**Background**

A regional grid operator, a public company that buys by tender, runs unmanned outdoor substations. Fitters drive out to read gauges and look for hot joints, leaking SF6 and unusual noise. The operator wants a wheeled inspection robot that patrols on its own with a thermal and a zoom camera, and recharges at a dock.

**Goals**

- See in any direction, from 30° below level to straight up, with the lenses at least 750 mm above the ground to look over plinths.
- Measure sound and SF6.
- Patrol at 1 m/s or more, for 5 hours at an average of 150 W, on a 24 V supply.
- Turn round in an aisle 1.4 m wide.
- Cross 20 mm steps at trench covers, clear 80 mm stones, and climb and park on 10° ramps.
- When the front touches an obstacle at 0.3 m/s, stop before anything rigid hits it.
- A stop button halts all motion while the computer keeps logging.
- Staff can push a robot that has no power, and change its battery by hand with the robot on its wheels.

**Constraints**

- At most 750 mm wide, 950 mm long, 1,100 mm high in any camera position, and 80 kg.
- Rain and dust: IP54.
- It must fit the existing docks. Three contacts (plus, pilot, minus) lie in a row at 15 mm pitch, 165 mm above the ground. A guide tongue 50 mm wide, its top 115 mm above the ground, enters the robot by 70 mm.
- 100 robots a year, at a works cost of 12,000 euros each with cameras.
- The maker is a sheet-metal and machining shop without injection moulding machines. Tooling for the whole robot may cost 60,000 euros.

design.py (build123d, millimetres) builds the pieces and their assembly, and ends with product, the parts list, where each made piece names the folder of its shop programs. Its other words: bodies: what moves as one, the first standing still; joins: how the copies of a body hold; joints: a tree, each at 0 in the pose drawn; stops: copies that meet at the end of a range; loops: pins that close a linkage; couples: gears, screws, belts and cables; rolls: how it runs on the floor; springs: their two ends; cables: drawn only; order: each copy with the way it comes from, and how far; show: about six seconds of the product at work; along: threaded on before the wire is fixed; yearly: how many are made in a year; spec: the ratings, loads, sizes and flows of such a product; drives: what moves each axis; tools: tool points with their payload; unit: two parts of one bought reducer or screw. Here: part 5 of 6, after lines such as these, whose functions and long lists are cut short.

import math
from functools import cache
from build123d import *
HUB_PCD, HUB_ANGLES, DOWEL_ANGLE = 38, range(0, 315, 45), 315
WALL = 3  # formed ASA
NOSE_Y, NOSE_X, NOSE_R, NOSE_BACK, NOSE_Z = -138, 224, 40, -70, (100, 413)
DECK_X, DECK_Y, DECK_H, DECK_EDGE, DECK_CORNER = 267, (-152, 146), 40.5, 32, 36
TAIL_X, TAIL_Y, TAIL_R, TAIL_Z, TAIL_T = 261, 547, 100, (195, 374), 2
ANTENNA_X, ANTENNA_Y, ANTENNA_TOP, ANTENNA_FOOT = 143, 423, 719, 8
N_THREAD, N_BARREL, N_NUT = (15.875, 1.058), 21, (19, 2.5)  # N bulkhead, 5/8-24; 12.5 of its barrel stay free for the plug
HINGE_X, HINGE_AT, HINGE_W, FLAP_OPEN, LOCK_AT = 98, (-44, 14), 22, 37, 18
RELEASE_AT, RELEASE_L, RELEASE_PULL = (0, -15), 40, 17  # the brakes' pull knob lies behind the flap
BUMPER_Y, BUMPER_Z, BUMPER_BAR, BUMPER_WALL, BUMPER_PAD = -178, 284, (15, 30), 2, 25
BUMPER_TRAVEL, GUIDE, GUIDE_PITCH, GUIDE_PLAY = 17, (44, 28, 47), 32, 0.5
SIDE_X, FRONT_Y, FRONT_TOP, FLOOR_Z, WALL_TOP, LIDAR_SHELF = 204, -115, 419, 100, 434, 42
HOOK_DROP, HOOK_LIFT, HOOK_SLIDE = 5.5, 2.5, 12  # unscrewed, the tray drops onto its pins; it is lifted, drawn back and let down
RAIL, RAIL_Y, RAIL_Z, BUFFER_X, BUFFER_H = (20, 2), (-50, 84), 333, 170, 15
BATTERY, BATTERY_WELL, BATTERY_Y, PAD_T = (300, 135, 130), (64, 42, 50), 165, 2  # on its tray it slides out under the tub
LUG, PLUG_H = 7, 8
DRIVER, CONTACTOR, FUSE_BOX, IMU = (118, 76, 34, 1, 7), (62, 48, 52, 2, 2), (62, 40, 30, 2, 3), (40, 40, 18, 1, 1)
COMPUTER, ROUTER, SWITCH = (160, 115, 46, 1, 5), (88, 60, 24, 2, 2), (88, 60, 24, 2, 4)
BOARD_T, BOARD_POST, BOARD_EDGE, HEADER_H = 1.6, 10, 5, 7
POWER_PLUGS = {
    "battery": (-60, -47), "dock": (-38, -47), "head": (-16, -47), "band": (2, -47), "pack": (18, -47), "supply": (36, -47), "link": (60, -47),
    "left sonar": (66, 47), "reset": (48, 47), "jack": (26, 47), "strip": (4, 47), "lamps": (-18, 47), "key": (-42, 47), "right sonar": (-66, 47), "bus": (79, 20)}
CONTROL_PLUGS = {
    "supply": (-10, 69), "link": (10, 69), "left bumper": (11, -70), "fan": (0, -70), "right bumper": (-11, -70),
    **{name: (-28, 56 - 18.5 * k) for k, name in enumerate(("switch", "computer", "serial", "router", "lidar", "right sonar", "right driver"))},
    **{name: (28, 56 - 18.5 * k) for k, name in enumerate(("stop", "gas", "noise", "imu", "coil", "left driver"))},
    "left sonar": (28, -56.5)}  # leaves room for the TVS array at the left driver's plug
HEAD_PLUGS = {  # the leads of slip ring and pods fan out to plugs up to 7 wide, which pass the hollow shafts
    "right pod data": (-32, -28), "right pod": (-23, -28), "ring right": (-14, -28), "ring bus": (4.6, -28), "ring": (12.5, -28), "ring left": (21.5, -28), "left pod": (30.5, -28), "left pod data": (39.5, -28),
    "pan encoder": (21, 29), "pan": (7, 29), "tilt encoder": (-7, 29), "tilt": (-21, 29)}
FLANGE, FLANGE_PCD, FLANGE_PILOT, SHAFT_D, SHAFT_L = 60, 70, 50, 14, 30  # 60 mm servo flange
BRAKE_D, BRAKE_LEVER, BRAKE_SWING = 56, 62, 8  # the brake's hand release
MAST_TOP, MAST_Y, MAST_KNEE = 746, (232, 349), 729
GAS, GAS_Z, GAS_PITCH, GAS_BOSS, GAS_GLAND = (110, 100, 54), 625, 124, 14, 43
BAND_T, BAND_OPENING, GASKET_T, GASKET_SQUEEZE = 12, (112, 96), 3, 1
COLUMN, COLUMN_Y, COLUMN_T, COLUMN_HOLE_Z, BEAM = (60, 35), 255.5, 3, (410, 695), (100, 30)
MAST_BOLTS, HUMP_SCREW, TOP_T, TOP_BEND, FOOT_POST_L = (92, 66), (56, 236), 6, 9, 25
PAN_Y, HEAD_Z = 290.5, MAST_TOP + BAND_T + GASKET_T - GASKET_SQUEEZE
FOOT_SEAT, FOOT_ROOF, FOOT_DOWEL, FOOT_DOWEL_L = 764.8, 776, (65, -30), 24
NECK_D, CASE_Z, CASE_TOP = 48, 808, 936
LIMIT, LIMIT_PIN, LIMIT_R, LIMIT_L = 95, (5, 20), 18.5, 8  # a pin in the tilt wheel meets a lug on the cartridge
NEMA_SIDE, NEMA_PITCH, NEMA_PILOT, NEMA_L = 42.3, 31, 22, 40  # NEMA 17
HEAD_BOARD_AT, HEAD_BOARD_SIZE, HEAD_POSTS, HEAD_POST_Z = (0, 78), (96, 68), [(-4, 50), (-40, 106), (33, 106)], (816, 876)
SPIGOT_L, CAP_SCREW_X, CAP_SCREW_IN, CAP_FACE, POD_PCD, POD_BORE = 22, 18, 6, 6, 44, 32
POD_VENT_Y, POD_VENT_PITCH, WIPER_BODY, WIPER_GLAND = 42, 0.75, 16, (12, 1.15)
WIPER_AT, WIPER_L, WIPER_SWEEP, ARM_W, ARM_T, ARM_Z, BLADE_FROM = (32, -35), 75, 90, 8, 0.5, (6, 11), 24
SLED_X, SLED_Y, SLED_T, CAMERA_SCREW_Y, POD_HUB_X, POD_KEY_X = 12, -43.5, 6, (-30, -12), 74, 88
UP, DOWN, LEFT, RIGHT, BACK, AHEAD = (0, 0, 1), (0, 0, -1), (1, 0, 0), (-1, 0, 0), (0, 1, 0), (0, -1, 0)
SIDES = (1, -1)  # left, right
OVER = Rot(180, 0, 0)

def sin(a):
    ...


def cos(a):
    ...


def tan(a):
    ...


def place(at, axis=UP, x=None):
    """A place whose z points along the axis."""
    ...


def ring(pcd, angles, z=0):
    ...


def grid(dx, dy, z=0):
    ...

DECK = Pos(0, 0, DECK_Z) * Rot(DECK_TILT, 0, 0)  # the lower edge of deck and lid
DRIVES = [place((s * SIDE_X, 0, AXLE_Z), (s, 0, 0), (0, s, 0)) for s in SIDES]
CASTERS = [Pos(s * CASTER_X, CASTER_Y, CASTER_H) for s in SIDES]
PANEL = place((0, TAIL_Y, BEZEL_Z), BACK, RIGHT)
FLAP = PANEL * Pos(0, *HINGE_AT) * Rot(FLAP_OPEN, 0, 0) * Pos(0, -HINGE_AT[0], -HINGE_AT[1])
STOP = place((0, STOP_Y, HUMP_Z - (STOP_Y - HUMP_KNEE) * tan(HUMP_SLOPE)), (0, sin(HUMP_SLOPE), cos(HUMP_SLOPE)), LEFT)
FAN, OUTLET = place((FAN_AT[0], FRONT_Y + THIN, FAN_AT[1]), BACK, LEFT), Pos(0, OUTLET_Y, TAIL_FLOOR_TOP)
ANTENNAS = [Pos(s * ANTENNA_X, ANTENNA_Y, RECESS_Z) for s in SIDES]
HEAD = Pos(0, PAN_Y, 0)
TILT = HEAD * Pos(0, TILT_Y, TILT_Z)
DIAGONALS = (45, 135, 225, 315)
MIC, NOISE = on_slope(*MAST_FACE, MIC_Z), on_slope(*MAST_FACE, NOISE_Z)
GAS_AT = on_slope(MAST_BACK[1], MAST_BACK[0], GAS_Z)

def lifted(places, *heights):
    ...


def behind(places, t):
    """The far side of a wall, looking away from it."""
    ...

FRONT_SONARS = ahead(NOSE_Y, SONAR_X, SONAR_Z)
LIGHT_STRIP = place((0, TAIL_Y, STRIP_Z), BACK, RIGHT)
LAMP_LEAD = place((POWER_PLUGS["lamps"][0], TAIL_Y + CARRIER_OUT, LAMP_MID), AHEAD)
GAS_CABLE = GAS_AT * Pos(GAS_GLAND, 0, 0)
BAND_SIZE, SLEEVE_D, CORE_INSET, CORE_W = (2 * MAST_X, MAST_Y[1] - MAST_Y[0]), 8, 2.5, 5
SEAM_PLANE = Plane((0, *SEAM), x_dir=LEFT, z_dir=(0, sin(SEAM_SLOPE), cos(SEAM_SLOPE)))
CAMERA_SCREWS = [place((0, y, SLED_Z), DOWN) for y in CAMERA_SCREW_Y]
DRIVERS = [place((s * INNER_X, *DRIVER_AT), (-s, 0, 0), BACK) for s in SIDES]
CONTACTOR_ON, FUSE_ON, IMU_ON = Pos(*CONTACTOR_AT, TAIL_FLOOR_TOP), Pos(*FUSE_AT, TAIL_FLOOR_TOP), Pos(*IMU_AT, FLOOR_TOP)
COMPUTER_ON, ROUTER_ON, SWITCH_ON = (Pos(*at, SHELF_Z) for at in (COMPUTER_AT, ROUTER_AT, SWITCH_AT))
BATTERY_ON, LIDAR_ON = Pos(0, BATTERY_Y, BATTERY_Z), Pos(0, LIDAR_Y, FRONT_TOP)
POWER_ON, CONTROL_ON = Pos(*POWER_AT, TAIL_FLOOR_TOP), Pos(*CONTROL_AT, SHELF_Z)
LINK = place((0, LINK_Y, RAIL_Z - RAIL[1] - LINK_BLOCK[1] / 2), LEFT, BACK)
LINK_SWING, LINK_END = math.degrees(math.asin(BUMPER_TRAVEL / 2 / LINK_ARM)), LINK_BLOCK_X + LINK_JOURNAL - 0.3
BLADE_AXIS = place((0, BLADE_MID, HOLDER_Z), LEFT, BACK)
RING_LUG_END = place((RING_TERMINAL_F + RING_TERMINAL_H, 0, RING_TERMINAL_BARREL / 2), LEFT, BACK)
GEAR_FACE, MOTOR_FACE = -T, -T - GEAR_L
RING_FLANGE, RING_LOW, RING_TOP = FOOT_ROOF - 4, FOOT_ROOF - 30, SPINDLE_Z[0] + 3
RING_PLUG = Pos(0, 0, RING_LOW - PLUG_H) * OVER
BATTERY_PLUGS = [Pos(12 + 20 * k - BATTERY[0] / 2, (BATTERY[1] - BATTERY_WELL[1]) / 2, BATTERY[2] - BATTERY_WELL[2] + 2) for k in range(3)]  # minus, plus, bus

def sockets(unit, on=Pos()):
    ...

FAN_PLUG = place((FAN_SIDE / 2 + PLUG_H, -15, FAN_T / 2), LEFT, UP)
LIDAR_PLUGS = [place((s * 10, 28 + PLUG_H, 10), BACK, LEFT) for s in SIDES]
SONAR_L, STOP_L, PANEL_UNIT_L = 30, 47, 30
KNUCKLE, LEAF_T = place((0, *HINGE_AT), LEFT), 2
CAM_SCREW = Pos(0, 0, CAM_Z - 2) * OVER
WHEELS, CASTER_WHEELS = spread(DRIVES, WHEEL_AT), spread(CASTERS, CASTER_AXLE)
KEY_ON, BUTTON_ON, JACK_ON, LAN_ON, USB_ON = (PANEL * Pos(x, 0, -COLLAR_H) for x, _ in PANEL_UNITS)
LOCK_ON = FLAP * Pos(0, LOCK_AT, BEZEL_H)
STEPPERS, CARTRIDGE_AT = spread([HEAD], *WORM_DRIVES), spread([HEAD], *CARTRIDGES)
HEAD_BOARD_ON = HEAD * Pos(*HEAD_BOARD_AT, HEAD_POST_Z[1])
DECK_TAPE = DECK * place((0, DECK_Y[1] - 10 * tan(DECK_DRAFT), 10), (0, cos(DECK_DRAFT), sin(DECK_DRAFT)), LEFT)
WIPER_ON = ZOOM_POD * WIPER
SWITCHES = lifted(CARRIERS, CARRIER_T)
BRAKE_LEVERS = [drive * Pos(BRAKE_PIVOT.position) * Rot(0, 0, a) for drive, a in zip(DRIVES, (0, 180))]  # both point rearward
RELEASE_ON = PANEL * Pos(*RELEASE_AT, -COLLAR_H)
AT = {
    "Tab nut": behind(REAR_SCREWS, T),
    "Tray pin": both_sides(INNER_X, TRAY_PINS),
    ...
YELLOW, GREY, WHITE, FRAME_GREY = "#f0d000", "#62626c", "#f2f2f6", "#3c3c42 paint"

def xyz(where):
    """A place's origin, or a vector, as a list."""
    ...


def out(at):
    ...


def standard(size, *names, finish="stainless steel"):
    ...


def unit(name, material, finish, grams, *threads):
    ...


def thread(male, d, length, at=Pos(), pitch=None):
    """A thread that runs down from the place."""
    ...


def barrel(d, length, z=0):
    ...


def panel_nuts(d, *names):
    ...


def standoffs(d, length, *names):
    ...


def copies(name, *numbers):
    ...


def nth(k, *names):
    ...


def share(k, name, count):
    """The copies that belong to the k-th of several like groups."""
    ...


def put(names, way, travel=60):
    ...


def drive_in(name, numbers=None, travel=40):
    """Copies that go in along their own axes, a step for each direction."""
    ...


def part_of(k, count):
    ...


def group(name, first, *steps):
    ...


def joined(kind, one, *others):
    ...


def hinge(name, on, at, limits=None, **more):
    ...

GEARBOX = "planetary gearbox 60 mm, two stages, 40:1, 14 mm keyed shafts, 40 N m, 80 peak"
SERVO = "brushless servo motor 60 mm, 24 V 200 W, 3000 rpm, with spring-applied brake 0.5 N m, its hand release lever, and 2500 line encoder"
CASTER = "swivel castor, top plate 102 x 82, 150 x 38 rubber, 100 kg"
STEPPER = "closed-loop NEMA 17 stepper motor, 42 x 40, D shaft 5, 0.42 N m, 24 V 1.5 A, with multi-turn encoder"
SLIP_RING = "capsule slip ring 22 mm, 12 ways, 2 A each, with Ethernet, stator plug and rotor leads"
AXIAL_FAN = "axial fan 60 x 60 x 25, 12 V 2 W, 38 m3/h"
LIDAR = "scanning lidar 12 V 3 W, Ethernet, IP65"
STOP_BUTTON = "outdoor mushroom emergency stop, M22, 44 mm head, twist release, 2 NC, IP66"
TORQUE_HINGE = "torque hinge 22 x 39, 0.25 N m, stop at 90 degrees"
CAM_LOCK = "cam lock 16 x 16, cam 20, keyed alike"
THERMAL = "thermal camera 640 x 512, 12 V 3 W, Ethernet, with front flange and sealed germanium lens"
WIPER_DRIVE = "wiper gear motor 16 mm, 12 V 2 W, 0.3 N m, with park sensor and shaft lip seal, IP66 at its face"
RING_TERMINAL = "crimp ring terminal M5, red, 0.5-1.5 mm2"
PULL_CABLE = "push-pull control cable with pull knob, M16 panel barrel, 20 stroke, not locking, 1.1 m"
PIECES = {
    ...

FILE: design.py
    **standard("STANDOFF M6x6", "Tray post", finish="zinc steel"),
    **standard("CLINCH M4", "Side nut", "Wall nut", "Strap nut", "Gas nut", finish="zinc steel"),
    **standard("CLINCH M3", "Lidar nut", "Board nut", finish="zinc steel"),
    **standard("STUD M4x12", "Floor stud", finish="zinc steel"),
    **standard("STUD M4x15", "Lid stud"),
    **standard("ORING 20x3.5", "Hub O-ring", finish="black rubber"),
    **standard("ORING 55x1.5", "Thermal O-ring", finish="black rubber"),
    **standard("ORING 41x1.5", "Spindle O-ring", finish="black rubber"),
    **standard("ORING 9x1.5", "Wiper O-ring", finish="black rubber"),
    **standard("ISO2338 2x8", "Blade pin"),
    **standard("ISO2338 4x12", "Wheel dowel", "Spindle dowel"),
    **standard("ISO2338 4x24", "Foot dowel"),
    **standard("ISO2338 5x20", "Limit pin"),
    **standard("BEARING 6005", "Axle outer ring", "Axle inner ring", finish="steel"),
    **standard("BEARING 6804", "Pan outer ring", "Pan inner ring", "Tilt outer ring", "Tilt inner ring", finish="steel"),
    **standard("BEARING 608", "Worm outer ring", "Worm inner ring", finish="steel"),
    **standoffs(4, DECK_X - WALL - SIDE_X, "Cheek post"),
    **standoffs(4, TAIL_X - TAIL_T - SIDE_X, "Wrap post"),
    **standoffs(4, FRONT_Y - NOSE_Y - WALL, "Nose post"),
    **standoffs(4, FOOT_POST_L, "Belt post", "Mast post"),
    **standoffs(3, BOARD_POST, "Board post"),
    **standoffs(3, HEAD_POST_Z[1] - HEAD_POST_Z[0], "Head post"),
    **panel_nuts(8, "Wiper drive nut"),
    **panel_nuts(16, "Button nut", "Lock nut"),
    **panel_nuts(20, "Front sonar nut", "Rear sonar nut", "Jack nut", "Noise sensor nut"),
    **panel_nuts(22, "Panel nut M22", "Stop nut"),
    **panel_nuts(25, "Microphone nut"),
    "Axle circlip": unit("shaft circlip DIN 471 25 x 1.2, groove 23.9 x 1.3", "spring steel", "blackened steel", 1.8),
    "Spindle circlip": unit("shaft circlip DIN 471 20 x 1.2, groove 19 x 1.3", "spring steel", "blackened steel", 1.3),
    "Housing circlip": unit("bore circlip DIN 472 47 x 1.75, groove 49.5 x 1.85", "spring steel", "blackened steel", 6.5),
    "Neck circlip": unit("spiral bore circlip without lugs, 32 x 1.14, wall 2.4, groove 33.7 x 1.3", "spring steel", "blackened steel", 2),
    "Disc spring": unit("disc spring DIN 2093 C, 20 x 10.2 x 0.5, 254 N", "spring steel 51CrV4", "blackened steel", 0.9) | {"flexible": True},
    "Worm pin": unit("slotted spring pin ISO 8752 2.5 x 12, heavy duty, 4.38 kN", "spring steel", "blackened steel", 0.3) | {"flexible": True},
    "Antenna nut": unit("N bulkhead nut 5/8-24, hexagon 19, 2.5 thick, brass", "brass", "nickel", 2.4, thread(False, N_THREAD[0], N_NUT[1], Pos(0, 0, N_NUT[1]), N_THREAD[1])),
    "Axle seal": unit("rotary shaft seal 30 x 47 x 7, type A, nbr", "rubber", "black rubber", 15),
    "Pan seal": unit("rotary shaft seal 22 x 35 x 7, type A, nbr", "rubber", "black rubber", 9),
    "Tilt seal": unit("rotary shaft seal 20 x 35 x 7, type A, nbr", "rubber", "black rubber", 10),
    "Cap O-ring": unit("O-ring 116 x 1.5, EPDM", "rubber", "black rubber", 0.8),
    "Key": unit("parallel key DIN6885 A 5 x 5 x 12, steel C45", "steel C45", "steel", 2.1),
    "Shim": unit("shim ring 15 x 21 x 0.5, steel, DIN 988", "steel", "steel", 0.65),
    "Tilt shim": unit("shim ring 20 x 26 x 0.5, steel, DIN 988", "steel", "steel", 0.8),
    "Mesh shim": unit("shim ring 5 x 10 x 0.5, steel, DIN 988", "steel", "steel", 0.2),
    "Tray pin": unit("projection weld pin 6 x 12, head 10", "zinc steel", "zinc steel", 3.6),
    "Cover spacer": unit("aluminium round spacer M3 x 5, plain, outside 6", "aluminium", "aluminium", 0.3),
    "Striker spacer": unit("aluminium round spacer M6 x 15, plain, outside 12", "aluminium", "aluminium", 3.3),
    "Contact lug": unit(RING_TERMINAL, "copper", "tin", 0.51),
    "Lug sleeve": unit(RING_TERMINAL, "PVC", "red plastic", 0.08),
    "Pod vent": unit("screw-in membrane vent M6 x 0.75 with its own seal, IP67", "PA6", "white plastic", 0.6, thread(True, 6, 7, pitch=POD_VENT_PITCH)),
    "Desiccant": unit("silica gel sachet 5 g, self-adhesive", "card", "white plastic", 6),
    "Vent filter": unit("open-cell filter pad 62 x 8 with self-adhesive rim, G3", "foam", "black foam", 1),
    "Lamp tape": unit("double-sided acrylic foam tape 4 x 3, cut to length", "foam", "grey plastic", 6),
    "Sonar grommet": unit("rubber grommet for a 25 mm hole, 25 x 19, 2 mm panel", "rubber", "black rubber", 3) | {"flexible": True},
    "Loom grommet": unit("rubber grommet for a 20 mm hole, 20 x 15, 3 mm panel", "rubber", "black rubber", 2) | {"flexible": True},
    "Wrap tape": unit("EPDM foam sealing tape 6 x 3, self-adhesive, cut to length", "foam", "black foam", 3),
    "Deck tape": unit("EPDM foam sealing tape 10 x 4, self-adhesive, cut to length", "foam", "black foam", 3),
    "Hood spacer": unit("aluminium round spacer M4 x 5, plain, outside 8", "aluminium", "aluminium", 0.5),
    "Hub plug": unit("ribbed rubber blanking plug for a 19 mm bore, flush", "rubber", "black rubber", 1.3),
    "Buffer": unit("rubber buffer mount 15 x 15 M4, stud 10 mm and tapped hole", "rubber and zinc steel", "black rubber", 7.6, thread(True, 4, 10), thread(False, 4, 4.5, Pos(0, 0, BUFFER_H))),
    "Bumper pad": unit("EPDM sponge rubber D profile 29 x 25, self-adhesive, cut to length", "rubber", "black rubber", 220),

    "Gearbox": unit(GEARBOX, "steel", "black paint", 800, *[thread(False, 5, 12, p) for p in ring(FLANGE_PCD, DIAGONALS, GEAR_FACE)], *[thread(False, 4, 11, p * OVER) for p in ring(FLANGE_PCD, DIAGONALS, MOTOR_FACE)]),
    "Gearbox shaft": unit(GEARBOX, "steel", "steel", 280),
    "Gearbox sun": unit(GEARBOX, "steel", "steel", 120),
    "Drive motor": unit(SERVO, "aluminium", "black paint", 700),
    "Drive rotor": unit(SERVO, "steel", "steel", 280),
    "Drive brake": unit(SERVO, "steel", "zinc steel", 350),
    "Brake lever": unit(SERVO, "steel", "zinc steel", 20),
    "Drive encoder": unit(SERVO, "PA6", "black plastic", 60),
    "Caster plate": unit(CASTER, "zinc steel", f"{GREY} paint", 340),
    "Caster fork": unit(CASTER, "zinc steel", f"{GREY} paint", 520),
    "Caster centre": unit(CASTER, "PP", "#d8d8e0 plastic", 280),
    "Caster tread": unit(CASTER, "rubber", "#3a3a40 plastic", 190),
    "Worm": unit("ground worm, module 1, one start, pitch diameter 16, bore 8 with pin hole, case-hardened to 58 HRC", "case-hardening steel 16MnCr5", "steel", 32),
    "Worm wheel": unit("throated worm wheel, module 1, 50 teeth, finish-bored 20 with keyway and pin hole", "phosphor bronze", "bronze", 185),
    "Stepper": unit(STEPPER, "aluminium", "black paint", 276, *[thread(False, 3, 4.5, p) for p in grid(NEMA_PITCH, NEMA_PITCH)]),
    "Stepper shaft": unit(STEPPER, "stainless steel 303", "steel", 9),
    "Stepper encoder": unit(STEPPER, "PA6", "black plastic", 20),
    "Slip ring": unit(SLIP_RING, "PA6", "black plastic", 30),
    "Slip ring rotor": unit(SLIP_RING, "PA6", "black plastic", 5),
    "Battery": unit("LiFePO4 battery pack 24 V 40 Ah, with protection circuit, thermistor and gauge on RS-485", "ABS", "#24303c plastic", 9000),
    "Servo driver": unit("servo driver 24 V, 12 A, 24 A peak, CAN, with brake output, braking chopper, a current limit for each direction, and inputs for enable and forward limit", "aluminium", "black paint", 320),
    "Brake resistor": unit("aluminium-housed braking resistor 5 ohm 50 W", "aluminium", "anodised aluminium", 40),
    "Contactor": unit("DC contactor 60 A, coil 12 V 3 W, with NC mirror contact", "PA6", "black plastic", 220),
    "Fan": unit(AXIAL_FAN, "PBT", "black plastic", 38),
    "Fan rotor": unit(AXIAL_FAN, "PBT", "black plastic", 26),
    "Fuse box": unit("fuse box with minus bar, blade fuses 40 A and 10 A, 32 V", "PA6", "black plastic", 70),
    "Inertial unit": unit("inertial measurement unit 5 V 0.3 W, serial", "aluminium", "#b03020 paint", 45),
    "Computer": unit("fanless computer 12 V 25 W", "aluminium", "black paint", 1000),
    "Router": unit("wireless router 12 V 5 W, two antenna ports", "aluminium", "#404850 paint", 180),
    "Network switch": unit("Ethernet switch, 7 ports, 12 V 2 W", "aluminium", "#404850 paint", 170),
    "Lidar base": unit(LIDAR, "aluminium", "black paint", 70),
    "Lidar dome": unit(LIDAR, "PC", "#d8502a plastic", 70),
    "Bumper switch": unit("subminiature microswitch 20 x 10 x 6.4, 5 A 250 V, solder", "PBT", "black plastic", 1.6),
    "Front sonar": unit("ultrasonic sensor M20, 12 V 0.2 W, IP67", "PBT", "black plastic", 20, barrel(20, SONAR_L)),
    "Rear sonar": unit("ultrasonic sensor M20, 12 V 0.2 W, IP67", "PBT", "black plastic", 20, barrel(20, SONAR_L)),
    "Microphone": unit("outdoor USB microphone M25, 5 V", "aluminium", "#8a8a96 paint", 40, barrel(25, SONAR_L - 5)),
    "Noise sensor": unit("noise level sensor M20, 12 V 0.4 W, RS-485", "aluminium", "#8a8a96 paint", 25, barrel(20, SONAR_L - 5)),
    "Gas detector": unit("gas detector for SF6 and oxygen, 12 V 1 W, RS-485", "ABS", "#ece8d8 plastic", 300),
    "Antenna": unit("fibreglass antenna 5 GHz, 300 long, long N bulkhead 5/8-24", "fibreglass", "white plastic", 130, thread(True, N_THREAD[0], N_BARREL + ANTENNA_FOOT, Pos(0, 0, ANTENNA_FOOT), N_THREAD[1])),
    "Stop button": unit(STOP_BUTTON, "PA6", "#f04848 plastic", 18, barrel(22, 13)),
    "Stop head": unit(STOP_BUTTON, "PA6", "#f04848 plastic", 18),
    "Stop contacts": unit(STOP_BUTTON, "PA6", "grey plastic", 28),
    "Key switch": unit("sealed key switch 22 mm, 2 positions, 24 V 5 A", "zinc alloy", "chrome", 50, barrel(22, PANEL_UNIT_L)),
    "Reset button": unit("sealed push button 16 mm, momentary, 24 V 3 A", "stainless steel 304", "stainless steel", 16, barrel(16, PANEL_UNIT_L)),
    "Release barrel": unit(PULL_CABLE, "zinc steel", "zinc steel", 55, barrel(16, RELEASE_L)),
    "Release knob": unit(PULL_CABLE, "PA6", "black plastic", 14),
    "Charging jack": unit("circular panel socket M20, 3 poles, 30 V 15 A", "PA6", "black plastic", 25, barrel(20, PANEL_UNIT_L)),
    "LAN port": unit("RJ45 panel coupler M22, IP67", "PA6", "black plastic", 18, barrel(22, PANEL_UNIT_L)),
    "USB port": unit("USB A panel coupler M22, IP67", "PA6", "black plastic", 18, barrel(22, PANEL_UNIT_L)),
    "Light strip": unit("LED status bar 172 x 14, 12 V 2 W", "PC", "#d6d6c4 plastic", 20),
    "Tail LED strip": unit("flexible LED strip 8 mm, 12 V 4 W, self-adhesive", "silicone", "white plastic", 11),
    "Band LED strip": unit("flexible LED strip 10 mm, amber, 12 V 2 W, self-adhesive", "silicone", "white plastic", 8),
    "Hinge leaf": unit(TORQUE_HINGE, "zinc die-cast", "black paint", 7),
    "Hinge flap leaf": unit(TORQUE_HINGE, "zinc die-cast", "black paint", 8),
    "Lock barrel": unit(CAM_LOCK, "zinc die-cast", "chrome", 12, barrel(16, 16)),
    "Lock plug": unit(CAM_LOCK, "zinc die-cast", "chrome", 11, thread(False, 3, 7, CAM_SCREW)),
    "Lock cam": unit(CAM_LOCK, "zinc steel", "zinc steel", 5),
    "Zoom camera": unit("block camera, 30 x zoom, 12 V 5 W, Ethernet, with lamp and wiper outputs", "aluminium", "black paint", 290, *[thread(False, 3, 6, p) for p in lifted(CAMERA_SCREWS, -SLED_T)]),
    "Thermal camera": unit(THERMAL, "aluminium", "#26262a paint", 260),
    "Thermal lens": unit(THERMAL, "germanium", "#9a78a4 paint", 3),
    "Window": unit("coated camera window 57 x 3", "glass", "#85859a plastic", 19),
    "Pod lamp": unit("LED spot module 19 mm, 12 V 2 W", "aluminium", "#85859a plastic", 5),
    "Wiper drive": unit(WIPER_DRIVE, "steel", "steel", 28, barrel(8, CAP_FACE + 3, 3)),
    "Wiper shaft": unit(WIPER_DRIVE, "stainless steel 303", "steel", 3, thread(True, 4, 6, Pos(0, 0, ARM_Z[0] + 6))),
    "Wiper blade": unit("wiper blade rubber, cut to 51", "rubber", "#4a4a52 plastic", 0.7),
}
HANDS = list(zip((1, 2), ("left", "right"), SIDES))
POD_FRONTS = {1: ["Zoom cap-1", "Zoom camera-1", "Camera sled-1", "Window-1", *copies("Pod lamp"), "Wiper drive-1", "Wiper O-ring-1", "Wiper drive nut-1", "Left hood-1"], 2: ["Thermal cap-1", "Thermal camera-1", "Thermal lens-1", "Thermal O-ring-1", "Right hood-1"]}

BODIES = {"frame": ["Belly pan-1"]}
for k, hand, _ in HANDS:
    BODIES[f"{hand} wheel"] = [*nth(k, "Rim", "Tyre", "Axle", "Axle inner spacer", "Axle circlip", "Wheel dowel", "Hub plug", "Gearbox shaft"), *share(k, "Axle inner ring", 2), *share(k, "Wheel screw", len(HUB_ANGLES))]
    BODIES[f"{hand} rotor"] = nth(k, "Drive rotor", "Gearbox sun")
    BODIES[f"{hand} release"] = nth(k, "Brake lever")
    BODIES[f"{hand} fork"] = nth(k, "Caster fork")
    BODIES[f"{hand} caster"] = nth(k, "Caster centre", "Caster tread")
BODIES |= {
    "bumper": ["Bumper bar-1", "Bumper pad-1", *copies("Striker", 1, 2, 3, 4), *[c for k in (1, 2) for c in nth(k, "Bumper rod", "Striker spacer", "Striker screw", "Bumper screw")]],
    "link": ["Link shaft-1", *copies("Link lever", 1, 2)],
    "release": ["Release knob-1"],
    "flap": ["Flap-1", *copies("Hinge flap leaf", 1, 2), *copies("Flap screw"), "Lock barrel-1", "Lock nut-1"],
    "lock": nth(1, "Lock plug", "Lock cam", "Cam screw"),
    "stop": ["Stop head-1"],
    "fan": ["Fan rotor-1"],
    "pan": [*nth(1, "Head case", "Head cover", "Cover gasket", "Pan neck", "Pan seal", "Head outer spacer", "Neck circlip", "Head board"),
            *[c for k in (1, 2) for c in nth(k, "Pan outer ring", "Worm bracket", "Shim", "Spring seat", "Disc spring", "Stepper", "Stepper encoder", "Tilt cartridge", "Tilt outer ring", "Tilt seal")], *copies("Worm outer ring", 1, 2, 3, 4),
            *[c for name in ("Neck screw", "Stepper screw", "Bracket screw", "Cartridge screw", "Head post", "Head board screw", "Mesh shim", "Mesh screw", "Cover spacer", "Cover screw", "Rear cover screw") for c in copies(name)]],
    "slip ring": ["Slip ring rotor-1"],
    "pan worm": [*nth(1, "Worm", "Worm shaft", "Worm pin", "Stepper shaft", "Worm screw"), *share(1, "Worm inner ring", 2)],
    "tilt worm": [*nth(2, "Worm", "Worm shaft", "Worm pin", "Stepper shaft", "Worm screw"), *share(2, "Worm inner ring", 2)],
    "tilt": ["Tilt shaft-1", "Tilt shim-1", "Worm wheel-2", "Limit pin-1", "Head inner spacer-3", *copies("Key", 2, 3, 4), *POD_FRONTS[1], *POD_FRONTS[2], *copies("Cap O-ring", 1, 2, 3, 4),
             *[c for k in (1, 2) for c in nth(k, "Tilt inner ring", "Pod tube", "Pod hub", "Hub O-ring", "Rear cap", "Pod vent", "Desiccant")],
             *[c for name in ("Hub screw", "Hub set screw", "Sled screw", "Camera screw", "Thermal screw", "Cap screw", "Hood spacer", "Hood screw") for c in copies(name)]],
    "wiper": nth(1, "Wiper shaft", "Wiper arm", "Wiper arm nut"),
    "blade": nth(1, "Blade holder", "Blade pin", "Wiper blade"),
}

SIDE_PLATES = ["Left side plate-1", "Right side plate-1"]
JOINS = [
    # MAG fillet welds on the tub, TIG on the aluminium; the clinch nuts and studs go in before welding and coating
    *joined("weld", "Belly pan-1", *SIDE_PLATES, "Front wall-1", "Dock channel-1"),
    *joined("weld", "Bay wall-1", *SIDE_PLATES, "Tail floor-1", "Belly pan-1"),
    *joined("weld", "Battery tray-1", "Tray grip-1", "Tray grip-2"),
    *joined("weld", "Tail wrap-1", "Wrap lug-1", "Wrap lug-2"),
    *[j for plate in SIDE_PLATES for j in joined("weld", plate, "Front wall-1", "Tail floor-1", "Rail-1", "Rail-2")],
    *joined("weld", "Rear deck-1", "Mast beam-1"),
    *joined("weld", "Link shaft-1", "Link lever-1", "Link lever-2"),  # in a jig that sets both levers in one plane
    *joined("weld", "Mast column-1", "Mast base-1", "Hump seat-1", "Mast top-1"),
    *joined("weld", "Mast back-1", "Mast side-1", "Mast side-2"),
    *joined("weld", "Mast front-1", "Mast rib-1", "Mast rib-2"),
    *joined("press", "Mast back-1", *copies("Gas nut")),
    *joined("press", "Front wall-1", *copies("Wall nut"), *copies("Lidar nut")),
    *joined("press", "Tail floor-1", *copies("Floor stud", 1, 2, 3, 4), *copies("Board nut")),
    *joined("press", "Belly pan-1", *copies("Floor stud", *range(5, 11))),
    *joined("press", "Bay wall-1", *copies("Tray post")),
    *joined("press", "Mast top-1", *copies("Foot dowel")),
    *joined("press", "Charging socket-1", *copies("Charging contact")),
    ["Head foot-1", "Spindle dowel-1", "press"], ["Worm wheel-2", "Limit pin-1", "press"], ["Blade holder-1", "Blade pin-1", "press"],
    *joined("snap", "Front wall-1", *copies("Sonar grommet")),
    *joined("snap", "Mast column-1", *copies("Loom grommet")),
    *joined("press", "Battery strap-1", *copies("Strap nut")),
    # Elastic adhesive under lenses, windows, lamps, pads and strips; seals, tapes and LED strips are self-adhesive
    *joined("glue", "Tail wrap-1", "Tail inset-1", "Tail inset-2", "Left side lens-1", "Right side lens-1", "Left corner lens-1", "Right corner lens-1", "Rear lens-1", "Lamp tape-1", "Lamp tape-2", "Light strip-1", "Bezel-1", "Wrap tape-1"),
    *joined("glue", "Lamp carrier-1", "Tail LED strip-1", "Lamp tape-1", "Lamp tape-2"),
    *joined("glue", "Band core-1", "Band LED strip-1", "Mast top-1"),
    *joined("glue", "Hump-1", *copies("Hump lug", 1, 2, 3, 4), *copies("Visor lug", 1, 2)),  # methacrylate adhesive
    *joined("glue", "Deck-1", "Lid tape-1", "Lidar seal-1", "Deck tape-1"),
    *joined("glue", "Front wall-1", "Front seal-1", "Front seal-2", "Vent filter-1"),
    *joined("glue", "Battery tray-1", "Battery pad-1", "Tray seal-1"),
    *joined("glue", "Lid-1", "Lid strip-1", "Lid strip-2", "Lid tape-1"),
    *joined("glue", "Zoom cap-1", "Window-1", *copies("Pod lamp")),
    ["Tail floor-1", "Vent filter-2", "glue"], ["Rear deck-1", "Hump seal-1", "glue"], ["Head case-1", "Cover gasket-1", "glue"], ["Bumper bar-1", "Bumper pad-1", "glue"], ["Blade holder-1", "Wiper blade-1", "glue"],
    *joined("press", "Pan neck-1", "Pan seal-1", "Pan outer ring-1", "Pan outer ring-2"),
    ["Pan neck-1", "Neck circlip-1", "snap"], ["Pan spindle-1", "Spindle circlip-1", "snap"],
    *joined("press", "Pan spindle-1", "Pan inner ring-1", "Pan inner ring-2"),
    *joined("press", "Tilt shaft-1", "Tilt inner ring-1", "Tilt inner ring-2"),
]
for k, _, _ in HANDS:
    JOINS += [
        *joined("weld", f"Splash wall-{k}", SIDE_PLATES[k - 1], "Tail floor-1"),
        *joined("weld", f"Caster doubler-{k}", SIDE_PLATES[k - 1], "Tail floor-1"),
        *joined("press", SIDE_PLATES[k - 1], *share(k, "Tab nut", 3), *share(k, "Side nut", 8)),
        *joined("weld", SIDE_PLATES[k - 1], *share(k, "Tray pin", 2)),
        *joined("press", f"Lid strip-{k}", *share(k, "Lid stud", 2)),
        [SIDE_PLATES[k - 1], f"Corner seal-{k}", "glue"],
        *joined("press", f"Axle housing-{k}", f"Axle seal-{k}", *share(k, "Axle outer ring", 2)),
        *joined("press", f"Axle-{k}", f"Wheel dowel-{k}", f"Hub plug-{k}", *share(k, "Axle inner ring", 2)),
        [f"Axle housing-{k}", f"Housing circlip-{k}", "snap"], [f"Axle-{k}", f"Axle circlip-{k}", "snap"], [f"Rim-{k}", f"Tyre-{k}", "glue"],
        *joined("press", f"Tilt cartridge-{k}", *nth(k, "Tilt outer ring", "Tilt seal")),
        *joined("press", f"Worm shaft-{k}", f"Worm pin-{k}", *share(k, "Worm inner ring", 2)),
        [f"Worm-{k}", f"Worm pin-{k}", "press"], [f"Rear cap-{k}", f"Desiccant-{k}", "glue"],
    ]

JOINTS = [j for k, hand, s in HANDS for j in (
    hinge(f"{hand} wheel", "frame", place(DRIVES[k - 1].position, LEFT)),
    hinge(f"{hand} rotor", "frame", place(DRIVES[k - 1].position, LEFT)),
    hinge(f"{hand} release", "frame", place(BRAKE_LEVERS[k - 1].position, (0, 0, s)), [0, BRAKE_SWING], holds_by="hand"),
    hinge(f"{hand} fork", "frame", CASTERS[k - 1]),
    hinge(f"{hand} caster", f"{hand} fork", CASTER_WHEELS[k - 1]))]

JOINTS += [
    hinge("pan", "frame", HEAD * Pos(0, 0, CASE_Z)),
    hinge("slip ring", "frame", HEAD * Pos(0, 0, FOOT_ROOF)),  # not free: its own leads twist it round with the head
    hinge("pan worm", "pan", STEPPERS[0]),
    hinge("tilt", "pan", place(TILT.position, RIGHT), [-LIMIT, LIMIT]),  # the controller keeps 5 degrees off the stops
    hinge("tilt worm", "pan", STEPPERS[1]),
    hinge("wiper", "tilt", WIPER_ON, [0, WIPER_SWEEP]),
    hinge("blade", "wiper", WIPER_ON * BLADE_AXIS, [-1, 1], holds_by="load"),  # the glass sets it
    hinge("link", "frame", LINK, [0, round(2 * LINK_SWING, 1)]),
    hinge("fan", "frame", FAN),
    hinge("flap", "frame", PANEL * KNUCKLE, [-FLAP_OPEN, 90 - FLAP_OPEN], holds_by=["Hinge leaf-1", "Hinge flap leaf-1"]),
    hinge("lock", "flap", LOCK_ON, [0, 90], holds_by=["Lock barrel-1", "Lock plug-1"]),
    {"name": "bumper", "type": "slide", "on": "frame", "moves": "bumper", "at": [0, FRONT_Y, BUMPER_Z], "axis": xyz(BACK), "range": [0, BUMPER_TRAVEL]},
    {"name": "release", "type": "slide", "on": "frame", "moves": "release", "at": xyz(RELEASE_ON), "axis": xyz(BACK), "range": [0, RELEASE_PULL], "holds_by": "hand", "after": {"flap": 90 - FLAP_OPEN}},
    {"name": "stop", "type": "slide", "on": "frame", "moves": "stop", "at": xyz(STOP), "axis": out(STOP * OVER), "range": [0, 5], "holds_by": ["Stop button-1", "Stop head-1"]},
]


def rings(name, *numbers):
    return [c for k in numbers for c in nth(k, f"{name} outer ring", f"{name} inner ring")]


def drive_steps(k, hand, s):
    outward, inward = (s, 0, 0), (-s, 0, 0)
    return [
        group(f"{hand} gearmotor", nth(k, "Gearbox", "Gearbox shaft", "Gearbox sun"), put(nth(k, "Drive motor", "Drive rotor", "Drive brake", "Brake lever", "Drive encoder"), inward), *drive_in("Motor screw", part_of(k, 4), 120)),
        group(f"{hand} hub", f"Axle housing-{k}", put(rings("Axle", 2 * k), inward), put(nth(k, "Axle outer spacer"), inward), put(nth(k, "Axle inner spacer"), inward), put(rings("Axle", 2 * k - 1), inward),
              put(nth(k, "Housing circlip"), inward), put(nth(k, "Axle seal"), outward), put(nth(k, "Axle"), outward, 80), put(nth(k, "Axle circlip"), inward), *drive_in("Wheel dowel", [k])),
        {"put": [f"@{hand} gearmotor"], "path": [[-s * (SHAFT_L + 6), 0, 0], [0, 0, 350]]},
        put(f"@{hand} hub", outward, 80),
        *drive_in("Housing screw", part_of(k, 4), 80),
    ]


def worm_steps(k, axis):
    return [
        group(f"{axis} worm shaft", f"Worm shaft-{k}", put(f"Worm-{k}", AHEAD), *drive_in("Worm pin", [k]), put(rings("Worm", 2 * k - 1), BACK), put(rings("Worm", 2 * k), AHEAD)),
        group(f"{axis} drive", f"Worm bracket-{k}", put(f"@{axis} worm shaft", BACK, 80), put(f"Shim-{k}", BACK), put(f"Spring seat-{k}", BACK), put(f"Disc spring-{k}", BACK), put(nth(k, "Stepper", "Stepper shaft", "Stepper encoder"), BACK),
              *drive_in("Stepper screw", part_of(k, 4), 80), *drive_in("Worm screw", [k])),
    ]


def pod_steps(k, hand, s):
    zoom = [put("Window-1", AHEAD), *drive_in("Pod lamp"), put("Wiper O-ring-1", BACK), put(nth(1, "Wiper drive", "Wiper shaft"), BACK), put("Wiper drive nut-1", AHEAD),
            group("wiper", "Wiper arm-1", put("Blade holder-1", BACK), put("Blade pin-1", LEFT), put("Wiper blade-1", BACK)), put("@wiper", AHEAD), put("Wiper arm nut-1", AHEAD),
            put("Camera sled-1", BACK), *drive_in("Sled screw"), put("Zoom camera-1", BACK, 100), *drive_in("Camera screw")]
    thermal = [group("thermal", ["Thermal camera-1", "Thermal lens-1"], put("Thermal O-ring-1", AHEAD)), put("@thermal", BACK, 100), *drive_in("Thermal screw", None, 90)]
    return [
        group(f"{hand} pod hub", f"Pod hub-{k}", put(f"Hub O-ring-{k}", (-s, 0, 0), 10)),
        group(f"{hand} pod", f"Pod tube-{k}", *drive_in("Pod vent", [k]), {"put": [f"@{hand} pod hub"], "path": [[s * 10, 0, 0], [0, 130, 0]]}, *drive_in("Hub screw", part_of(k, 4))),
        put(f"@{hand} pod", (s, 0, 0)),
        {"put": [f"Key-{k + 2}"], "path": [[s * 20, 0, 0], [0, 130, 0]]},
        *drive_in("Hub set screw", [k], 90),
        group(f"{hand} camera", POD_FRONTS[k][0], put(f"Cap O-ring-{2 * k - 1}", BACK), *(zoom if k == 1 else thermal)),
        put(f"@{hand} camera", AHEAD, 130),
        group(f"{hand} rear cap", f"Rear cap-{k}", put(f"Cap O-ring-{2 * k}", AHEAD), *drive_in("Desiccant", [k])),
        put(f"@{hand} rear cap", BACK),
        *drive_in("Cap screw", part_of(k, 4)),
        *drive_in("Hood spacer", part_of(k, 4)),
        put(f"{hand.capitalize()} hood-1", UP),
        *drive_in("Hood screw", part_of(k, 4)),
    ]


# The slip ring's leads go up the spindle before the tilt shaft lies over it; the pods' leads come in through that shaft, and the cover goes on last.
# Each tilt bearing is pushed onto its seat by its inner ring, through the empty cartridge; the seal, and the pod with its O-ring, follow over a thin sleeve that covers the keyseat.
HEAD_STEPS = [
    group("neck", "Pan neck-1", put(rings("Pan", 1), UP), put("Head outer spacer-1", UP), put("Head inner spacer-1", UP), put(rings("Pan", 2), UP), put("Neck circlip-1", UP), put("Pan seal-1", DOWN)),
    put("@neck", UP, 150), *drive_in("Neck screw"),
    put("Pan spindle-1", DOWN, 80), put("Head inner spacer-2", UP, 120), {"put": ["Key-1"], "path": [[6, 0, 0], [0, 0, 100]]}, put("Worm wheel-1", UP, 120), put("Spindle circlip-1", UP, 100),
    *worm_steps(1, "pan"), {"put": ["@pan drive"], "path": [[6.5, 0, 0], [0, 0, 140]]},
    *worm_steps(2, "tilt"), *drive_in("Mesh shim", None, 130), put("@tilt drive", UP, 140), *drive_in("Bracket screw"), *drive_in("Mesh screw"),
    put("Spindle O-ring-1", DOWN), group("foot", "Head foot-1", *drive_in("Spindle dowel")), put("@foot", DOWN), *drive_in("Spindle screw"), put(["Slip ring-1", "Slip ring rotor-1"], DOWN), *drive_in("Slip ring screw"),
    group("tilt wheel", "Worm wheel-2", *drive_in("Limit pin")), put("@tilt wheel", UP, 100),
    group("tilt shaft", "Tilt shaft-1", *drive_in("Key", [2]), put("Tilt shim-1", LEFT)), put("@tilt shaft", LEFT, 200), put("Head inner spacer-3", RIGHT),
    *[step for k, hand, s in HANDS for step in (group(f"{hand} cartridge", f"Tilt cartridge-{k}", put(rings("Tilt", k), (-s, 0, 0))), put(f"@{hand} cartridge", (s, 0, 0)))],
    *drive_in("Cartridge screw"), put("Tilt seal-1", LEFT), put("Tilt seal-2", RIGHT),
    *[step for hand in HANDS for step in pod_steps(*hand)],
    *drive_in("Head post", None, 130), put("Head board-1", UP), *drive_in("Head board screw"),
    *drive_in("Cover spacer"), put("Cover gasket-1", SEAM_PLANE.z_dir), put("Head cover-1", SEAM_PLANE.z_dir), *drive_in("Cover screw"), *drive_in("Rear cover screw"),
]

TAIL_STEPS = [
    put(["Wrap lug-1", "Wrap lug-2"], AHEAD), group("lamps", "Lamp carrier-1", put(["Tail LED strip-1", "Lamp tape-1", "Lamp tape-2"], BACK, 200)), put("@lamps", AHEAD, 320), put("Wrap tape-1", UP),
    put("Tail inset-1", RIGHT), put("Tail inset-2", LEFT), put("Left side lens-1", LEFT), put("Right side lens-1", RIGHT), put("Left corner lens-1", (sin(30), cos(30), 0)), put("Right corner lens-1", (-sin(30), cos(30), 0)),
    put("Rear lens-1", BACK), put("Light strip-1", BACK), *drive_in("Rear sonar"), *drive_in("Rear sonar nut"),
    group("interface", "Interface panel-1", put(nth(1, "Key switch", "Reset button", "Charging jack", "LAN port", "USB port", "Release barrel", "Release knob"), BACK), *drive_in("Panel nut M22"), *drive_in("Button nut"), *drive_in("Jack nut")),
    put("Bezel-1", BACK), put("@interface", AHEAD), *drive_in("Panel screw"),
    put([c for k in (1, 2) for c in nth(k, "Hinge leaf", "Hinge flap leaf")], BACK), *drive_in("Hinge screw"),
    group("flap", "Flap-1", put(["Lock barrel-1", "Lock plug-1"], out(FLAP)), *drive_in("Lock nut"), put("Lock cam-1", out(FLAP * OVER)), *drive_in("Cam screw")), put("@flap", Plane(FLAP).y_dir, 90), *drive_in("Flap screw"),
]

# Screws in metal threads carry a dry locking patch. Sealant beds the flanges of neck, cartridges
# and hubs, the interface panel and the sensors' collars, and closes the tub's corners and the seams of rear deck and mast; neither is drawn
ORDER = [
    *[group(f"{hand} side", SIDE_PLATES[k - 1], *drive_in("Tab nut", part_of(k, 3)), put(share(k, "Tray pin", 2), (-s, 0, 0)), *drive_in("Side nut", part_of(k, 8))) for k, hand, s in HANDS],
    group("bay wall", "Bay wall-1", put(copies("Tray post"), UP)),
    group("front wall", "Front wall-1", *drive_in("Wall nut"), *drive_in("Lidar nut")),
    group("tail floor", "Tail floor-1", put(copies("Floor stud", 1, 2, 3, 4), DOWN), *drive_in("Board nut")),
    group("tub", "Belly pan-1", put(copies("Floor stud", *range(5, 11)), DOWN), put("Dock channel-1", UP), put("@left side", LEFT), put(["Rail-1", "Rail-2"], RIGHT), put("@right side", RIGHT), put("@front wall", AHEAD),
          put("@bay wall", DOWN), put("@tail floor", DOWN), put(copies("Caster doubler", 1, 2), BACK, 160), put("Splash wall-1", LEFT, 70), put("Splash wall-2", RIGHT, 70)),
    {"put": ["@tub"]},
    put([c for k in (1, 2) for c in nth(k, "Caster plate", "Caster fork", "Caster centre", "Caster tread")], DOWN), *drive_in("Caster bolt", None, 25), *drive_in("Caster nut"),
    *[step for hand in HANDS for step in drive_steps(*hand)],
    put("Inertial unit-1", UP, 360), put(copies("Brake resistor", 1, 2), UP, 360), put(nth(1, "Contactor", "Fuse box"), UP, 200), *drive_in("Floor nut"), *drive_in("Buffer"), *drive_in("Buffer nut"),
    *[{"put": names, "path": [[-s * 50, 0, 0], [0, BATTERY_Y, 0], [0, 0, -250]]} for k, _, s in HANDS for names in ([f"Servo driver-{k}"], share(k, "Driver screw", 2))],
    group("socket", "Charging socket-1", *drive_in("Charging contact"), *drive_in("Contact nut")), put("@socket", AHEAD), *drive_in("Socket screw"),
    *[put(nth(k, "Contact lug", "Lug sleeve"), BACK, 40) for k in (1, 2, 3)], *drive_in("Contact washer"), *drive_in("Terminal nut"), put(["Fan-1", "Fan rotor-1"], BACK), *drive_in("Fan screw"), *drive_in("Vent filter"),
    *[group(f"{hand} guide", f"Bumper guide-{k}", put(f"Switch carrier-{k}", UP), *drive_in("Carrier screw", part_of(k, 2)), put(f"Bumper switch-{k}", UP), *drive_in("Switch screw", part_of(k, 2))) for k, hand, _ in HANDS],
    put("@left guide", BACK), put("@right guide", BACK), *drive_in("Guide screw"),
    group("link", "Link shaft-1", put("Link lever-1", LEFT), put("Link lever-2", RIGHT), put("Link block-1", LEFT), put("Link block-2", RIGHT)),
    put(copies("Bumper spring", 1, 2), AHEAD), put(copies("Bumper rod", 1, 2), AHEAD), put(copies("Striker", 1, 2), BACK), put("@link", BACK), *drive_in("Link screw"),
    *drive_in("Striker spacer"), put(copies("Striker", 3, 4), BACK), *drive_in("Striker screw"),
    put("Shelf-1", UP, 120), *drive_in("Shelf screw"), put(nth(1, "Computer", "Router", "Network switch"), UP, 120), *drive_in("Unit screw"),
    *drive_in("Board post"), put(nth(1, "Power board", "Control board"), UP, 200), *drive_in("Board screw"),
    put(["Lidar base-1", "Lidar dome-1"], UP), *drive_in("Lidar screw"), put(["Front seal-1", "Front seal-2"], UP), *drive_in("Sonar grommet"),
    *drive_in("Cheek post"), *drive_in("Wrap post"), *drive_in("Nose post"), *drive_in("Belt post"),
    group("column", "Mast column-1", put("Hump seat-1", UP, 260), put("Mast base-1", DOWN), put("Mast top-1", UP), *drive_in("Loom grommet", None, 8)),
    group("mast frame", "Rear deck-1", put("Mast beam-1", DOWN), put("@column", UP), *drive_in("Mast bolt"), *drive_in("Mast nut")),
    put("@mast frame", UP, 120), *drive_in("Rear deck screw"), put("Hump seal-1", UP, 420), put("Corner seal-1", RIGHT), put("Corner seal-2", LEFT),
    group("nose", "Nose-1", *drive_in("Front sonar"), *drive_in("Front sonar nut")), put("@nose", AHEAD, 130), *drive_in("Nose screw"),
    group("bumper", "Bumper bar-1", put("Bumper pad-1", AHEAD, 100)), put("@bumper", AHEAD, 80), *drive_in("Bumper screw"),
    group("hump", "Hump-1", put(copies("Hump lug", 1, 2, 3, 4) + copies("Visor lug", 1, 2), DOWN), *drive_in("Antenna foot"), *drive_in("Antenna"), *drive_in("Antenna washer"), *drive_in("Antenna nut"),
          put(["Stop button-1", "Stop head-1"], out(STOP)), *drive_in("Stop nut"), put("Stop contacts-1", out(STOP * OVER))),
    {"put": ["@hump"], "path": [[0, 0, 100], [0, 420, 0]]}, *drive_in("Hump screw", (1, 2)), *drive_in("Mast post"),
    *[{"put": copies("Hump screw", 2 * k + 1, 2 * k + 2, k + 6), "path": [[0, 0, -40], [s * 250, 0, 0]]} for k, _, s in HANDS],
    group("tail", "Tail wrap-1", *TAIL_STEPS), put("@tail", BACK, 400), *drive_in("Wrap screw"), *drive_in("Lug screw"),
    group("mast shell", "Mast back-1", *drive_in("Gas nut"), put("Mast side-1", LEFT), put("Mast side-2", RIGHT)), {"put": ["@mast shell"], "path": [[0, 25, 0], [0, 0, 25], [0, 400, 0]]}, *drive_in("Mast foot screw"),
    group("strap", "Battery strap-1", *drive_in("Strap nut")),
    group("battery", "Battery tray-1", put("Tray grip-1", LEFT), put("Tray grip-2", RIGHT), put("Tray seal-1", UP), put("Battery pad-1", UP), put("Battery-1", UP), put("@strap", UP, 200), *drive_in("Strap screw")),
    {"put": ["@battery"], "path": [[0, 0, HOOK_LIFT + 0.5 - HOOK_DROP], [0, HOOK_SLIDE, 0], [0, 0, -200]]}, *drive_in("Tray screw"),
    *drive_in("Foot dowel"), group("band core", "Band core-1", put("Band LED strip-1", UP)), put("@band core", UP), put("Warning band-1", UP), put("Head gasket-1", UP), *drive_in("Band sleeve"),
    group("head", "Head case-1", *HEAD_STEPS), put("@head", UP),
    # On its dowels and plugged in, the head pans by its own drive to let a straight driver at each screw; a short key reaches them as it stands
    *[{"put": share(k, "Head screw", 2), "path": [[0, 0, 31], [s * 150, 0, 0]]} for k, _, s in HANDS],
    put("Gas detector-1", out(GAS_AT)), *drive_in("Gas screw"),
    group("mast front", "Mast front-1", put(["Mast rib-1", "Mast rib-2"], out(MIC * OVER)), put(["Microphone-1", "Noise sensor-1"], out(MIC)), *drive_in("Microphone nut"), *drive_in("Noise sensor nut")),
    put("@mast front", AHEAD, 120), *drive_in("Mast screw"),
    *[group(f"{hand} strip", f"Lid strip-{k}", put(share(k, "Lid stud", 2), out(DECK))) for k, hand, _ in HANDS],
    group("lid", "Lid-1", *[put(f"@{hand} strip", out(DECK * OVER)) for _, hand, _ in HANDS]),
    group("deck", "Deck-1", put("Lid tape-1", out(DECK)), put("@lid", out(DECK), 70), put("Lidar seal-1", DOWN), put("Deck tape-1", out(DECK_TAPE))),
    {"put": ["@deck"], "path": [xyz(Plane(DECK).z_dir * 10), [0, 0, 100]]},
    *[{"put": share(k, "Lid nut", 2), "path": [xyz(Plane(DECK).z_dir * -15), [0, 0, -45], [s * 100, 0, 0]]} for k, _, s in HANDS],
    put("Left cheek-1", LEFT), put("Right cheek-1", RIGHT), *drive_in("Cheek screw"),
    *[step for k, hand, s in HANDS for step in (group(f"{hand} wheel", f"Rim-{k}", put(f"Tyre-{k}", (s, 0, 0), 100)), put(f"@{hand} wheel", (s, 0, 0), 100))], *drive_in("Wheel screw"), *drive_in("Hub plug"),
]

# Rails
#   24 V drives   battery, 40 A fuse, contactor, two servo drivers, and back by the minus bar: 24 A rated, 48 A for seconds, on 6 mm2
#   precharge     from the head relay through a 1 A fuse, 10 ohms and a diode to the drivers' side of the contactor, which closes once that reads 85 %
#   24 V control  battery, 10 A fuse, power board, key relay: 5 A to the converters and the head
#   24 V key      battery, 1 A fuse, key switch, key relay
#   12 V          converter on the power board, 3 A: control board, contactor coil, head relay, fan, router, switch, lidar, sensors and lights
#   12 V computer second converter on the power board, 3 A
#   5 V           a switching regulator on the control and the head board, 0.15 A: controllers, buses, encoders and the inertial unit
#   head          24 V through the head relay, a 2 A time-lag fuse and the slip ring; the head board makes 12 V, 2 A for cameras, lamps and wiper
#   charge        29 V, 8 A on 1.25 mm2 from the dock or 4 A from the jack, each through a relay whose coil only the charger can feed, so that
#                 all contacts are dead without a charger. The controller sees both, and opens their relays when the pack is full or before it leaves.
#                 The hand charger's plug bridges the jack's pilot to minus, which keeps the contactor open.
# Each wheel's motor, brake, encoder and braking resistor have a cable to that wheel's servo driver, which the control board drives over CAN.
# Each stepper and its encoder have a cable to the head board. The wiper and the lamps hang on the zoom camera.
# Sonars, gas and noise sensors, inertial unit, battery gauge and head board share one RS-485 bus to the control board. Lidar, cameras and router
# reach the computer through the network switch, and the microphone by USB.
# The stop button's first contact cuts the drive relay and the contactor's coil. Its second drops the stop relay, and with it the drivers' enable,
# the precharge and the head relay, and so pan, tilt and wiper. Only the reset button sets the stop relay again, through the contactor's mirror contact.
# Both bumper switches drop the drive relay and the contactor too, and cut the drivers' forward input. The drive relay cuts their enable at once, so the
# brakes stop the robot and nothing feeds back into the open bus; it stays off until the controller sends a pulse. To back off, that bridges the switches.
# Without any supply the knob behind the flap lifts both brakes by a Bowden cable, for as long as it is pulled.
# The fan hangs on the control board. It draws from under the nose and blows over the computer; the air leaves through the tail floor.
# The battery's, the drives' and the dock's leads are single wires; every other cable holds all the cores of its plug.
# The plugs latch, the looms are tied to the frame every 100 mm, and leads to units in covers have 150 mm of slack; ties and slack are left out
def cable(d, finish, start, end, *corners, leads=(5, 5), on="frame"):
    """A cable from plug to plug, which leaves each by so many diameters and rounds its corners."""
    way = [start.position, (start * Pos(0, 0, leads[0] * d)).position, *map(Vector, corners), (end * Pos(0, 0, leads[1] * d)).position, end.position]
    ways = [(b - a).normalized() for a, b in zip(way, way[1:])]
    bodies = [on] * len(way) if isinstance(on, str) else on
    through = [[bodies[0], xyz(way[0]), xyz(ways[0])]]
    for body, corner, arriving, leaving in zip(bodies[1:], way[1:], ways, ways[1:]):
        run = 3.3 * d * tan(arriving.get_angle(leaving) / 2)
        through += [[body, xyz(corner + s * run * w), xyz(w)] for s, w in ((-1, arriving), (1, leaving)) if run > 0.5]
    return {"d": d, "finish": f"{finish} rubber", "through": [*through, [bodies[-1], xyz(way[-1]), xyz(ways[-1])]]}


def headers(plugs_at, on):
    return {name: on * Pos(*at, BOARD_T + HEADER_H) for name, at in plugs_at.items()}


def tail_of(at, length):
    return behind([at], length)[0]


def within(at, *points):
    return [(at * Pos(p)).position for p in points]


POWER, CONTROL = headers(POWER_PLUGS, POWER_ON * Pos(0, 0, BOARD_POST)), headers(CONTROL_PLUGS, CONTROL_ON * Pos(0, 0, BOARD_POST))
HEAD_BOARD = headers(HEAD_PLUGS, HEAD_BOARD_ON)
FUSES, POLES = sockets(FUSE_BOX, FUSE_ON), sockets(CONTACTOR, CONTACTOR_ON)
PC, RADIO, LAN = sockets(COMPUTER, COMPUTER_ON), sockets(ROUTER, ROUTER_ON), sockets(SWITCH, SWITCH_ON)
LANES = (-4.2, 0, 4.2)  # up the column: the head's supply, and Ethernet for each camera
RING_ENDS = [HEAD * RING_PLUG * Pos(x, 0, 0) for x in LANES]
UP_Z, OUT_Z = COLUMN_HOLE_Z
RING_DROP, BAND_LEAD_Z = (RING_PLUG.position.Z - OUT_Z) / 4, MAST_TOP + 3
THROAT_Y, WINDOW_Y, RISER_Y = 135, 345, COLUMN_Y - 4  # the ways from the shelf to the tail, and up the column

BATTERY_LOOP = [(320, 322), (345, 348), (430, 348), (430, 303)]  # slack to let the tray down before its plugs are pulled


def up_column(x, y=0, z=0):
    return [(x, RISER_Y + y, UP_Z + z), (x, RISER_Y + y, OUT_Z + z)]


def beside_battery(colour, source, port, s, z):
    """A drive's lead from the tail, across if need be, and along the side plate to its driver."""
    x, y, lane, high = source.position.X, z + 46, s * 192, z + 78
    tail = [(x, y, high), (x, y, z), (lane, y, z)] if x * s < 0 else [(lane, y + 12, high), (lane, y + 12, z)]
    return cable(5.5, colour, source, port, *tail, (lane, 84, z), (s * 137, 84, z), leads=((high - source.position.Z) / 5.5, 4))


CABLES = [
    *[cable(5.5, colour, BATTERY_ON * plug, socket, *[(socket.position.X, *at) for at in BATTERY_LOOP], leads=(16.4, 12.3)) for colour, plug, socket in zip(("black", "red"), BATTERY_PLUGS, FUSES[1:])],
    cable(3, "grey", BATTERY_ON * BATTERY_PLUGS[2], POWER["pack"], (-98, 420, 322), (-98, 420, 246), leads=(30, 10)),
    cable(5.5, "red", FUSES[4], POLES[2], (-110, 372, 292), (95, 372, 292), leads=(6, 6)),
    cable(6, "red", FUSES[5], POWER["battery"], leads=(5, 7)),
    cable(2.5, "red", POWER["bus"], POLES[0] * Pos(-4.5, 0, 0), leads=(24, 7.5)),
    cable(1.6, "grey", *[lever * Pos(BRAKE_LEVER, 0, -1.5) * OVER for lever in BRAKE_LEVERS], on=["left release"] * 2 + ["right release"] * 2),
    cable(5, "black", BRAKE_LEVERS[1] * Pos(BRAKE_LEVER, 0, 1.5), tail_of(RELEASE_ON, RELEASE_L - 8), (-85, BRAKE_LEVER, 302), (-60, 130, 302), (-60, 400, 302), leads=(7.7, 9.6), on=["right release"] * 2 + ["frame"] * 4 + ["release"]),
    *[cable(3, colour, at * RING_LUG_END, POWER["dock"] * Pos(4 * k, 0, 0), (-176 - 4 * k, -80 + 4 * k, 198 + 4 * k), (-176 - 4 * k, 95, 198 + 4 * k), (-176 - 4 * k, 284, 262 + 4 * k), leads=(5.7 + 1.33 * k, 15 + 1.5 * k))
      for k, colour, at in zip((1, 0, -1), ("black", "white", "red"), AT["Contact lug"])],
    cable(5, "red", tail_of(JACK_ON, PANEL_UNIT_L), POWER["jack"]),
    cable(3.5, "black", tail_of(KEY_ON, PANEL_UNIT_L), POWER["key"]),
    cable(3, "black", tail_of(BUTTON_ON, PANEL_UNIT_L), POWER["reset"]),
    cable(3, "black", tail_of(LIGHT_STRIP, PLUG_H), POWER["strip"]),
    cable(3, "black", LAMP_LEAD, POWER["lamps"]),
    cable(5, "red", POWER["supply"], CONTROL["supply"], (176, 280, 302), (176, 130, 302), (170, 126, 402), leads=(17.2, 5.5)),
    cable(4, "grey", POWER["link"], CONTROL["link"], (186, 284, 270), (186, 122, 270), (186, 122, 396), leads=(13.5, 5.4)),
    cable(4, "red", POWER["head"], RING_ENDS[0], (LANES[0], WINDOW_Y, 330), (LANES[0], WINDOW_Y, UP_Z), *up_column(LANES[0]), leads=(5, RING_DROP)),
    cable(2.5, "black", POWER["band"], HEAD * place((0, BAND_OPENING[1] / 2 - CORE_INSET, BAND_LEAD_Z), AHEAD), (0, WINDOW_Y, 330), (0, WINDOW_Y, UP_Z - 5), *up_column(0, 6, -5), (0, PAN_Y + 14, OUT_Z - 5), (0, PAN_Y + 14, BAND_LEAD_Z)),
    *[cable(4, "blue", LAN[3 + k], RING_ENDS[k], (LANES[k], THROAT_Y - 10, UP_Z - 2), *up_column(LANES[k]), leads=(5, RING_DROP)) for k in (1, 2)],
    cable(4, "blue", LAN[0], PC[4], leads=(10, 4.5)),
    cable(4, "blue", LAN[2], RADIO[3], leads=(4, 4)),
    cable(4, "blue", LAN[1], LIDAR_ON * LIDAR_PLUGS[1], leads=(10, 5)),
    cable(4, "blue", LAN[6], tail_of(LAN_ON, PANEL_UNIT_L), (68, THROAT_Y, 409), (68, WINDOW_Y, 394), leads=(4, 5)),
    cable(4, "grey", PC[0], tail_of(USB_ON, PANEL_UNIT_L), (-100, 100, 426), (-72, THROAT_Y, 398), (-72, WINDOW_Y, 394), leads=(4, 5)),
    cable(3, "black", PC[1], tail_of(MIC, SONAR_L - 5), (-60, 100, 425), (-14, THROAT_Y, 398), (-14, 212, 398), (-14, 214, 540), leads=(5, 4)),
    cable(3, "grey", PC[2], CONTROL["serial"], (0, 24, 438), leads=(9, 18)),
    cable(4, "red", PC[3], CONTROL["computer"], (0, 54, 432), leads=(5.5, 12)),
    cable(3, "red", LAN[7], CONTROL["switch"], leads=(4, 8.5)),
    cable(3, "red", RADIO[2], CONTROL["router"], (66, 16, 401), leads=(4.2, 7)),
    cable(3, "red", LIDAR_ON * LIDAR_PLUGS[0], CONTROL["lidar"], (100, -24, 418), leads=(4, 12)),
    cable(3, "black", RADIO[0], tail_of(ANTENNAS[1], N_BARREL), (5, -20, 404), (5, 100, 404), (-90, THROAT_Y + 10, 386), (-90, WINDOW_Y, 386), (-110, 385, 350), leads=(5, 14)),
    cable(3, "black", RADIO[1], tail_of(ANTENNAS[0], N_BARREL), (108, -10, 410), (108, 100, 410), (100, THROAT_Y + 10, 386), (100, WINDOW_Y, 386), (115, 385, 350), leads=(5, 14)),
    cable(4, "yellow", CONTROL["stop"], tail_of(STOP, STOP_L), (150, 108, 412), (88, THROAT_Y, 404), (88, 290, 404), leads=(9, 4)),
    cable(3, "grey", CONTROL["gas"], tail_of(GAS_CABLE, PLUG_H), (130, 100, 422), (44, THROAT_Y, 392), (24, 205, 392), (24, 205, 530), (GAS_GLAND, 225, 580), leads=(15, 6)),
    cable(3, "grey", CONTROL["noise"], tail_of(NOISE, SONAR_L - 5), (120, 94, 428), (22, THROAT_Y, 398), (14, 198, 398), leads=(17, 4)),
    cable(3, "grey", CONTROL["imu"], sockets(IMU, IMU_ON)[0], (196, 45, 390), (192, 108, 390), (184, 106, 300), (178, 72, 262), (178, 72, 175), leads=(5, 8)),
    cable(3, "yellow", CONTROL["coil"], POLES[3], (160, 30, 395), (160, 112, 395), (193, 114, 345), (193, 114, 308), (193, 300, 308), leads=(6.7, 12)),
    cable(3, "grey", CONTROL["left sonar"], tail_of(FRONT_SONARS[0], SONAR_L), (119, -93, 398), leads=(7.5, 5)),
    cable(3, "grey", CONTROL["right sonar"], tail_of(FRONT_SONARS[1], SONAR_L), (105, -64, 396), (-90, -64, 396), (-119, -93, 385), leads=(7, 5)),
    cable(2.5, "red", CONTROL["fan"], FAN * FAN_PLUG, (60, -85, 410), leads=(14, 16)),
    cable(2.5, "yellow", CONTROL["left bumper"], SWITCHES[0] * Pos(0.8, -8, 4.8), (167, -97, 388), (167, -97, 335), leads=(5.4, 12)),
    cable(2.5, "yellow", CONTROL["right bumper"], SWITCHES[1] * Pos(0.8, -8, 4.8), (145, -104, 386), (145, -104, 326), leads=(4.6, 10)),
    cable(3.5, "grey", CONTROL["left driver"], sockets(DRIVER, DRIVERS[0])[0], (192, -82, 392), (184, -82, 312), (138, -60, 296), leads=(5, 6)),
    cable(3.5, "grey", CONTROL["right driver"], sockets(DRIVER, DRIVERS[1])[0], (132, -80, 388), (132, -80, 345), (132, -69, 318), (-138, -69, 318), leads=(4, 6)),
    cable(4, "black", HEAD * Pos(0, 0, RING_TOP), HEAD_BOARD["ring"], *within(HEAD, (3, 30, 865), (3, 22, 900)), leads=(18.75, 3.85), on="pan"),
]
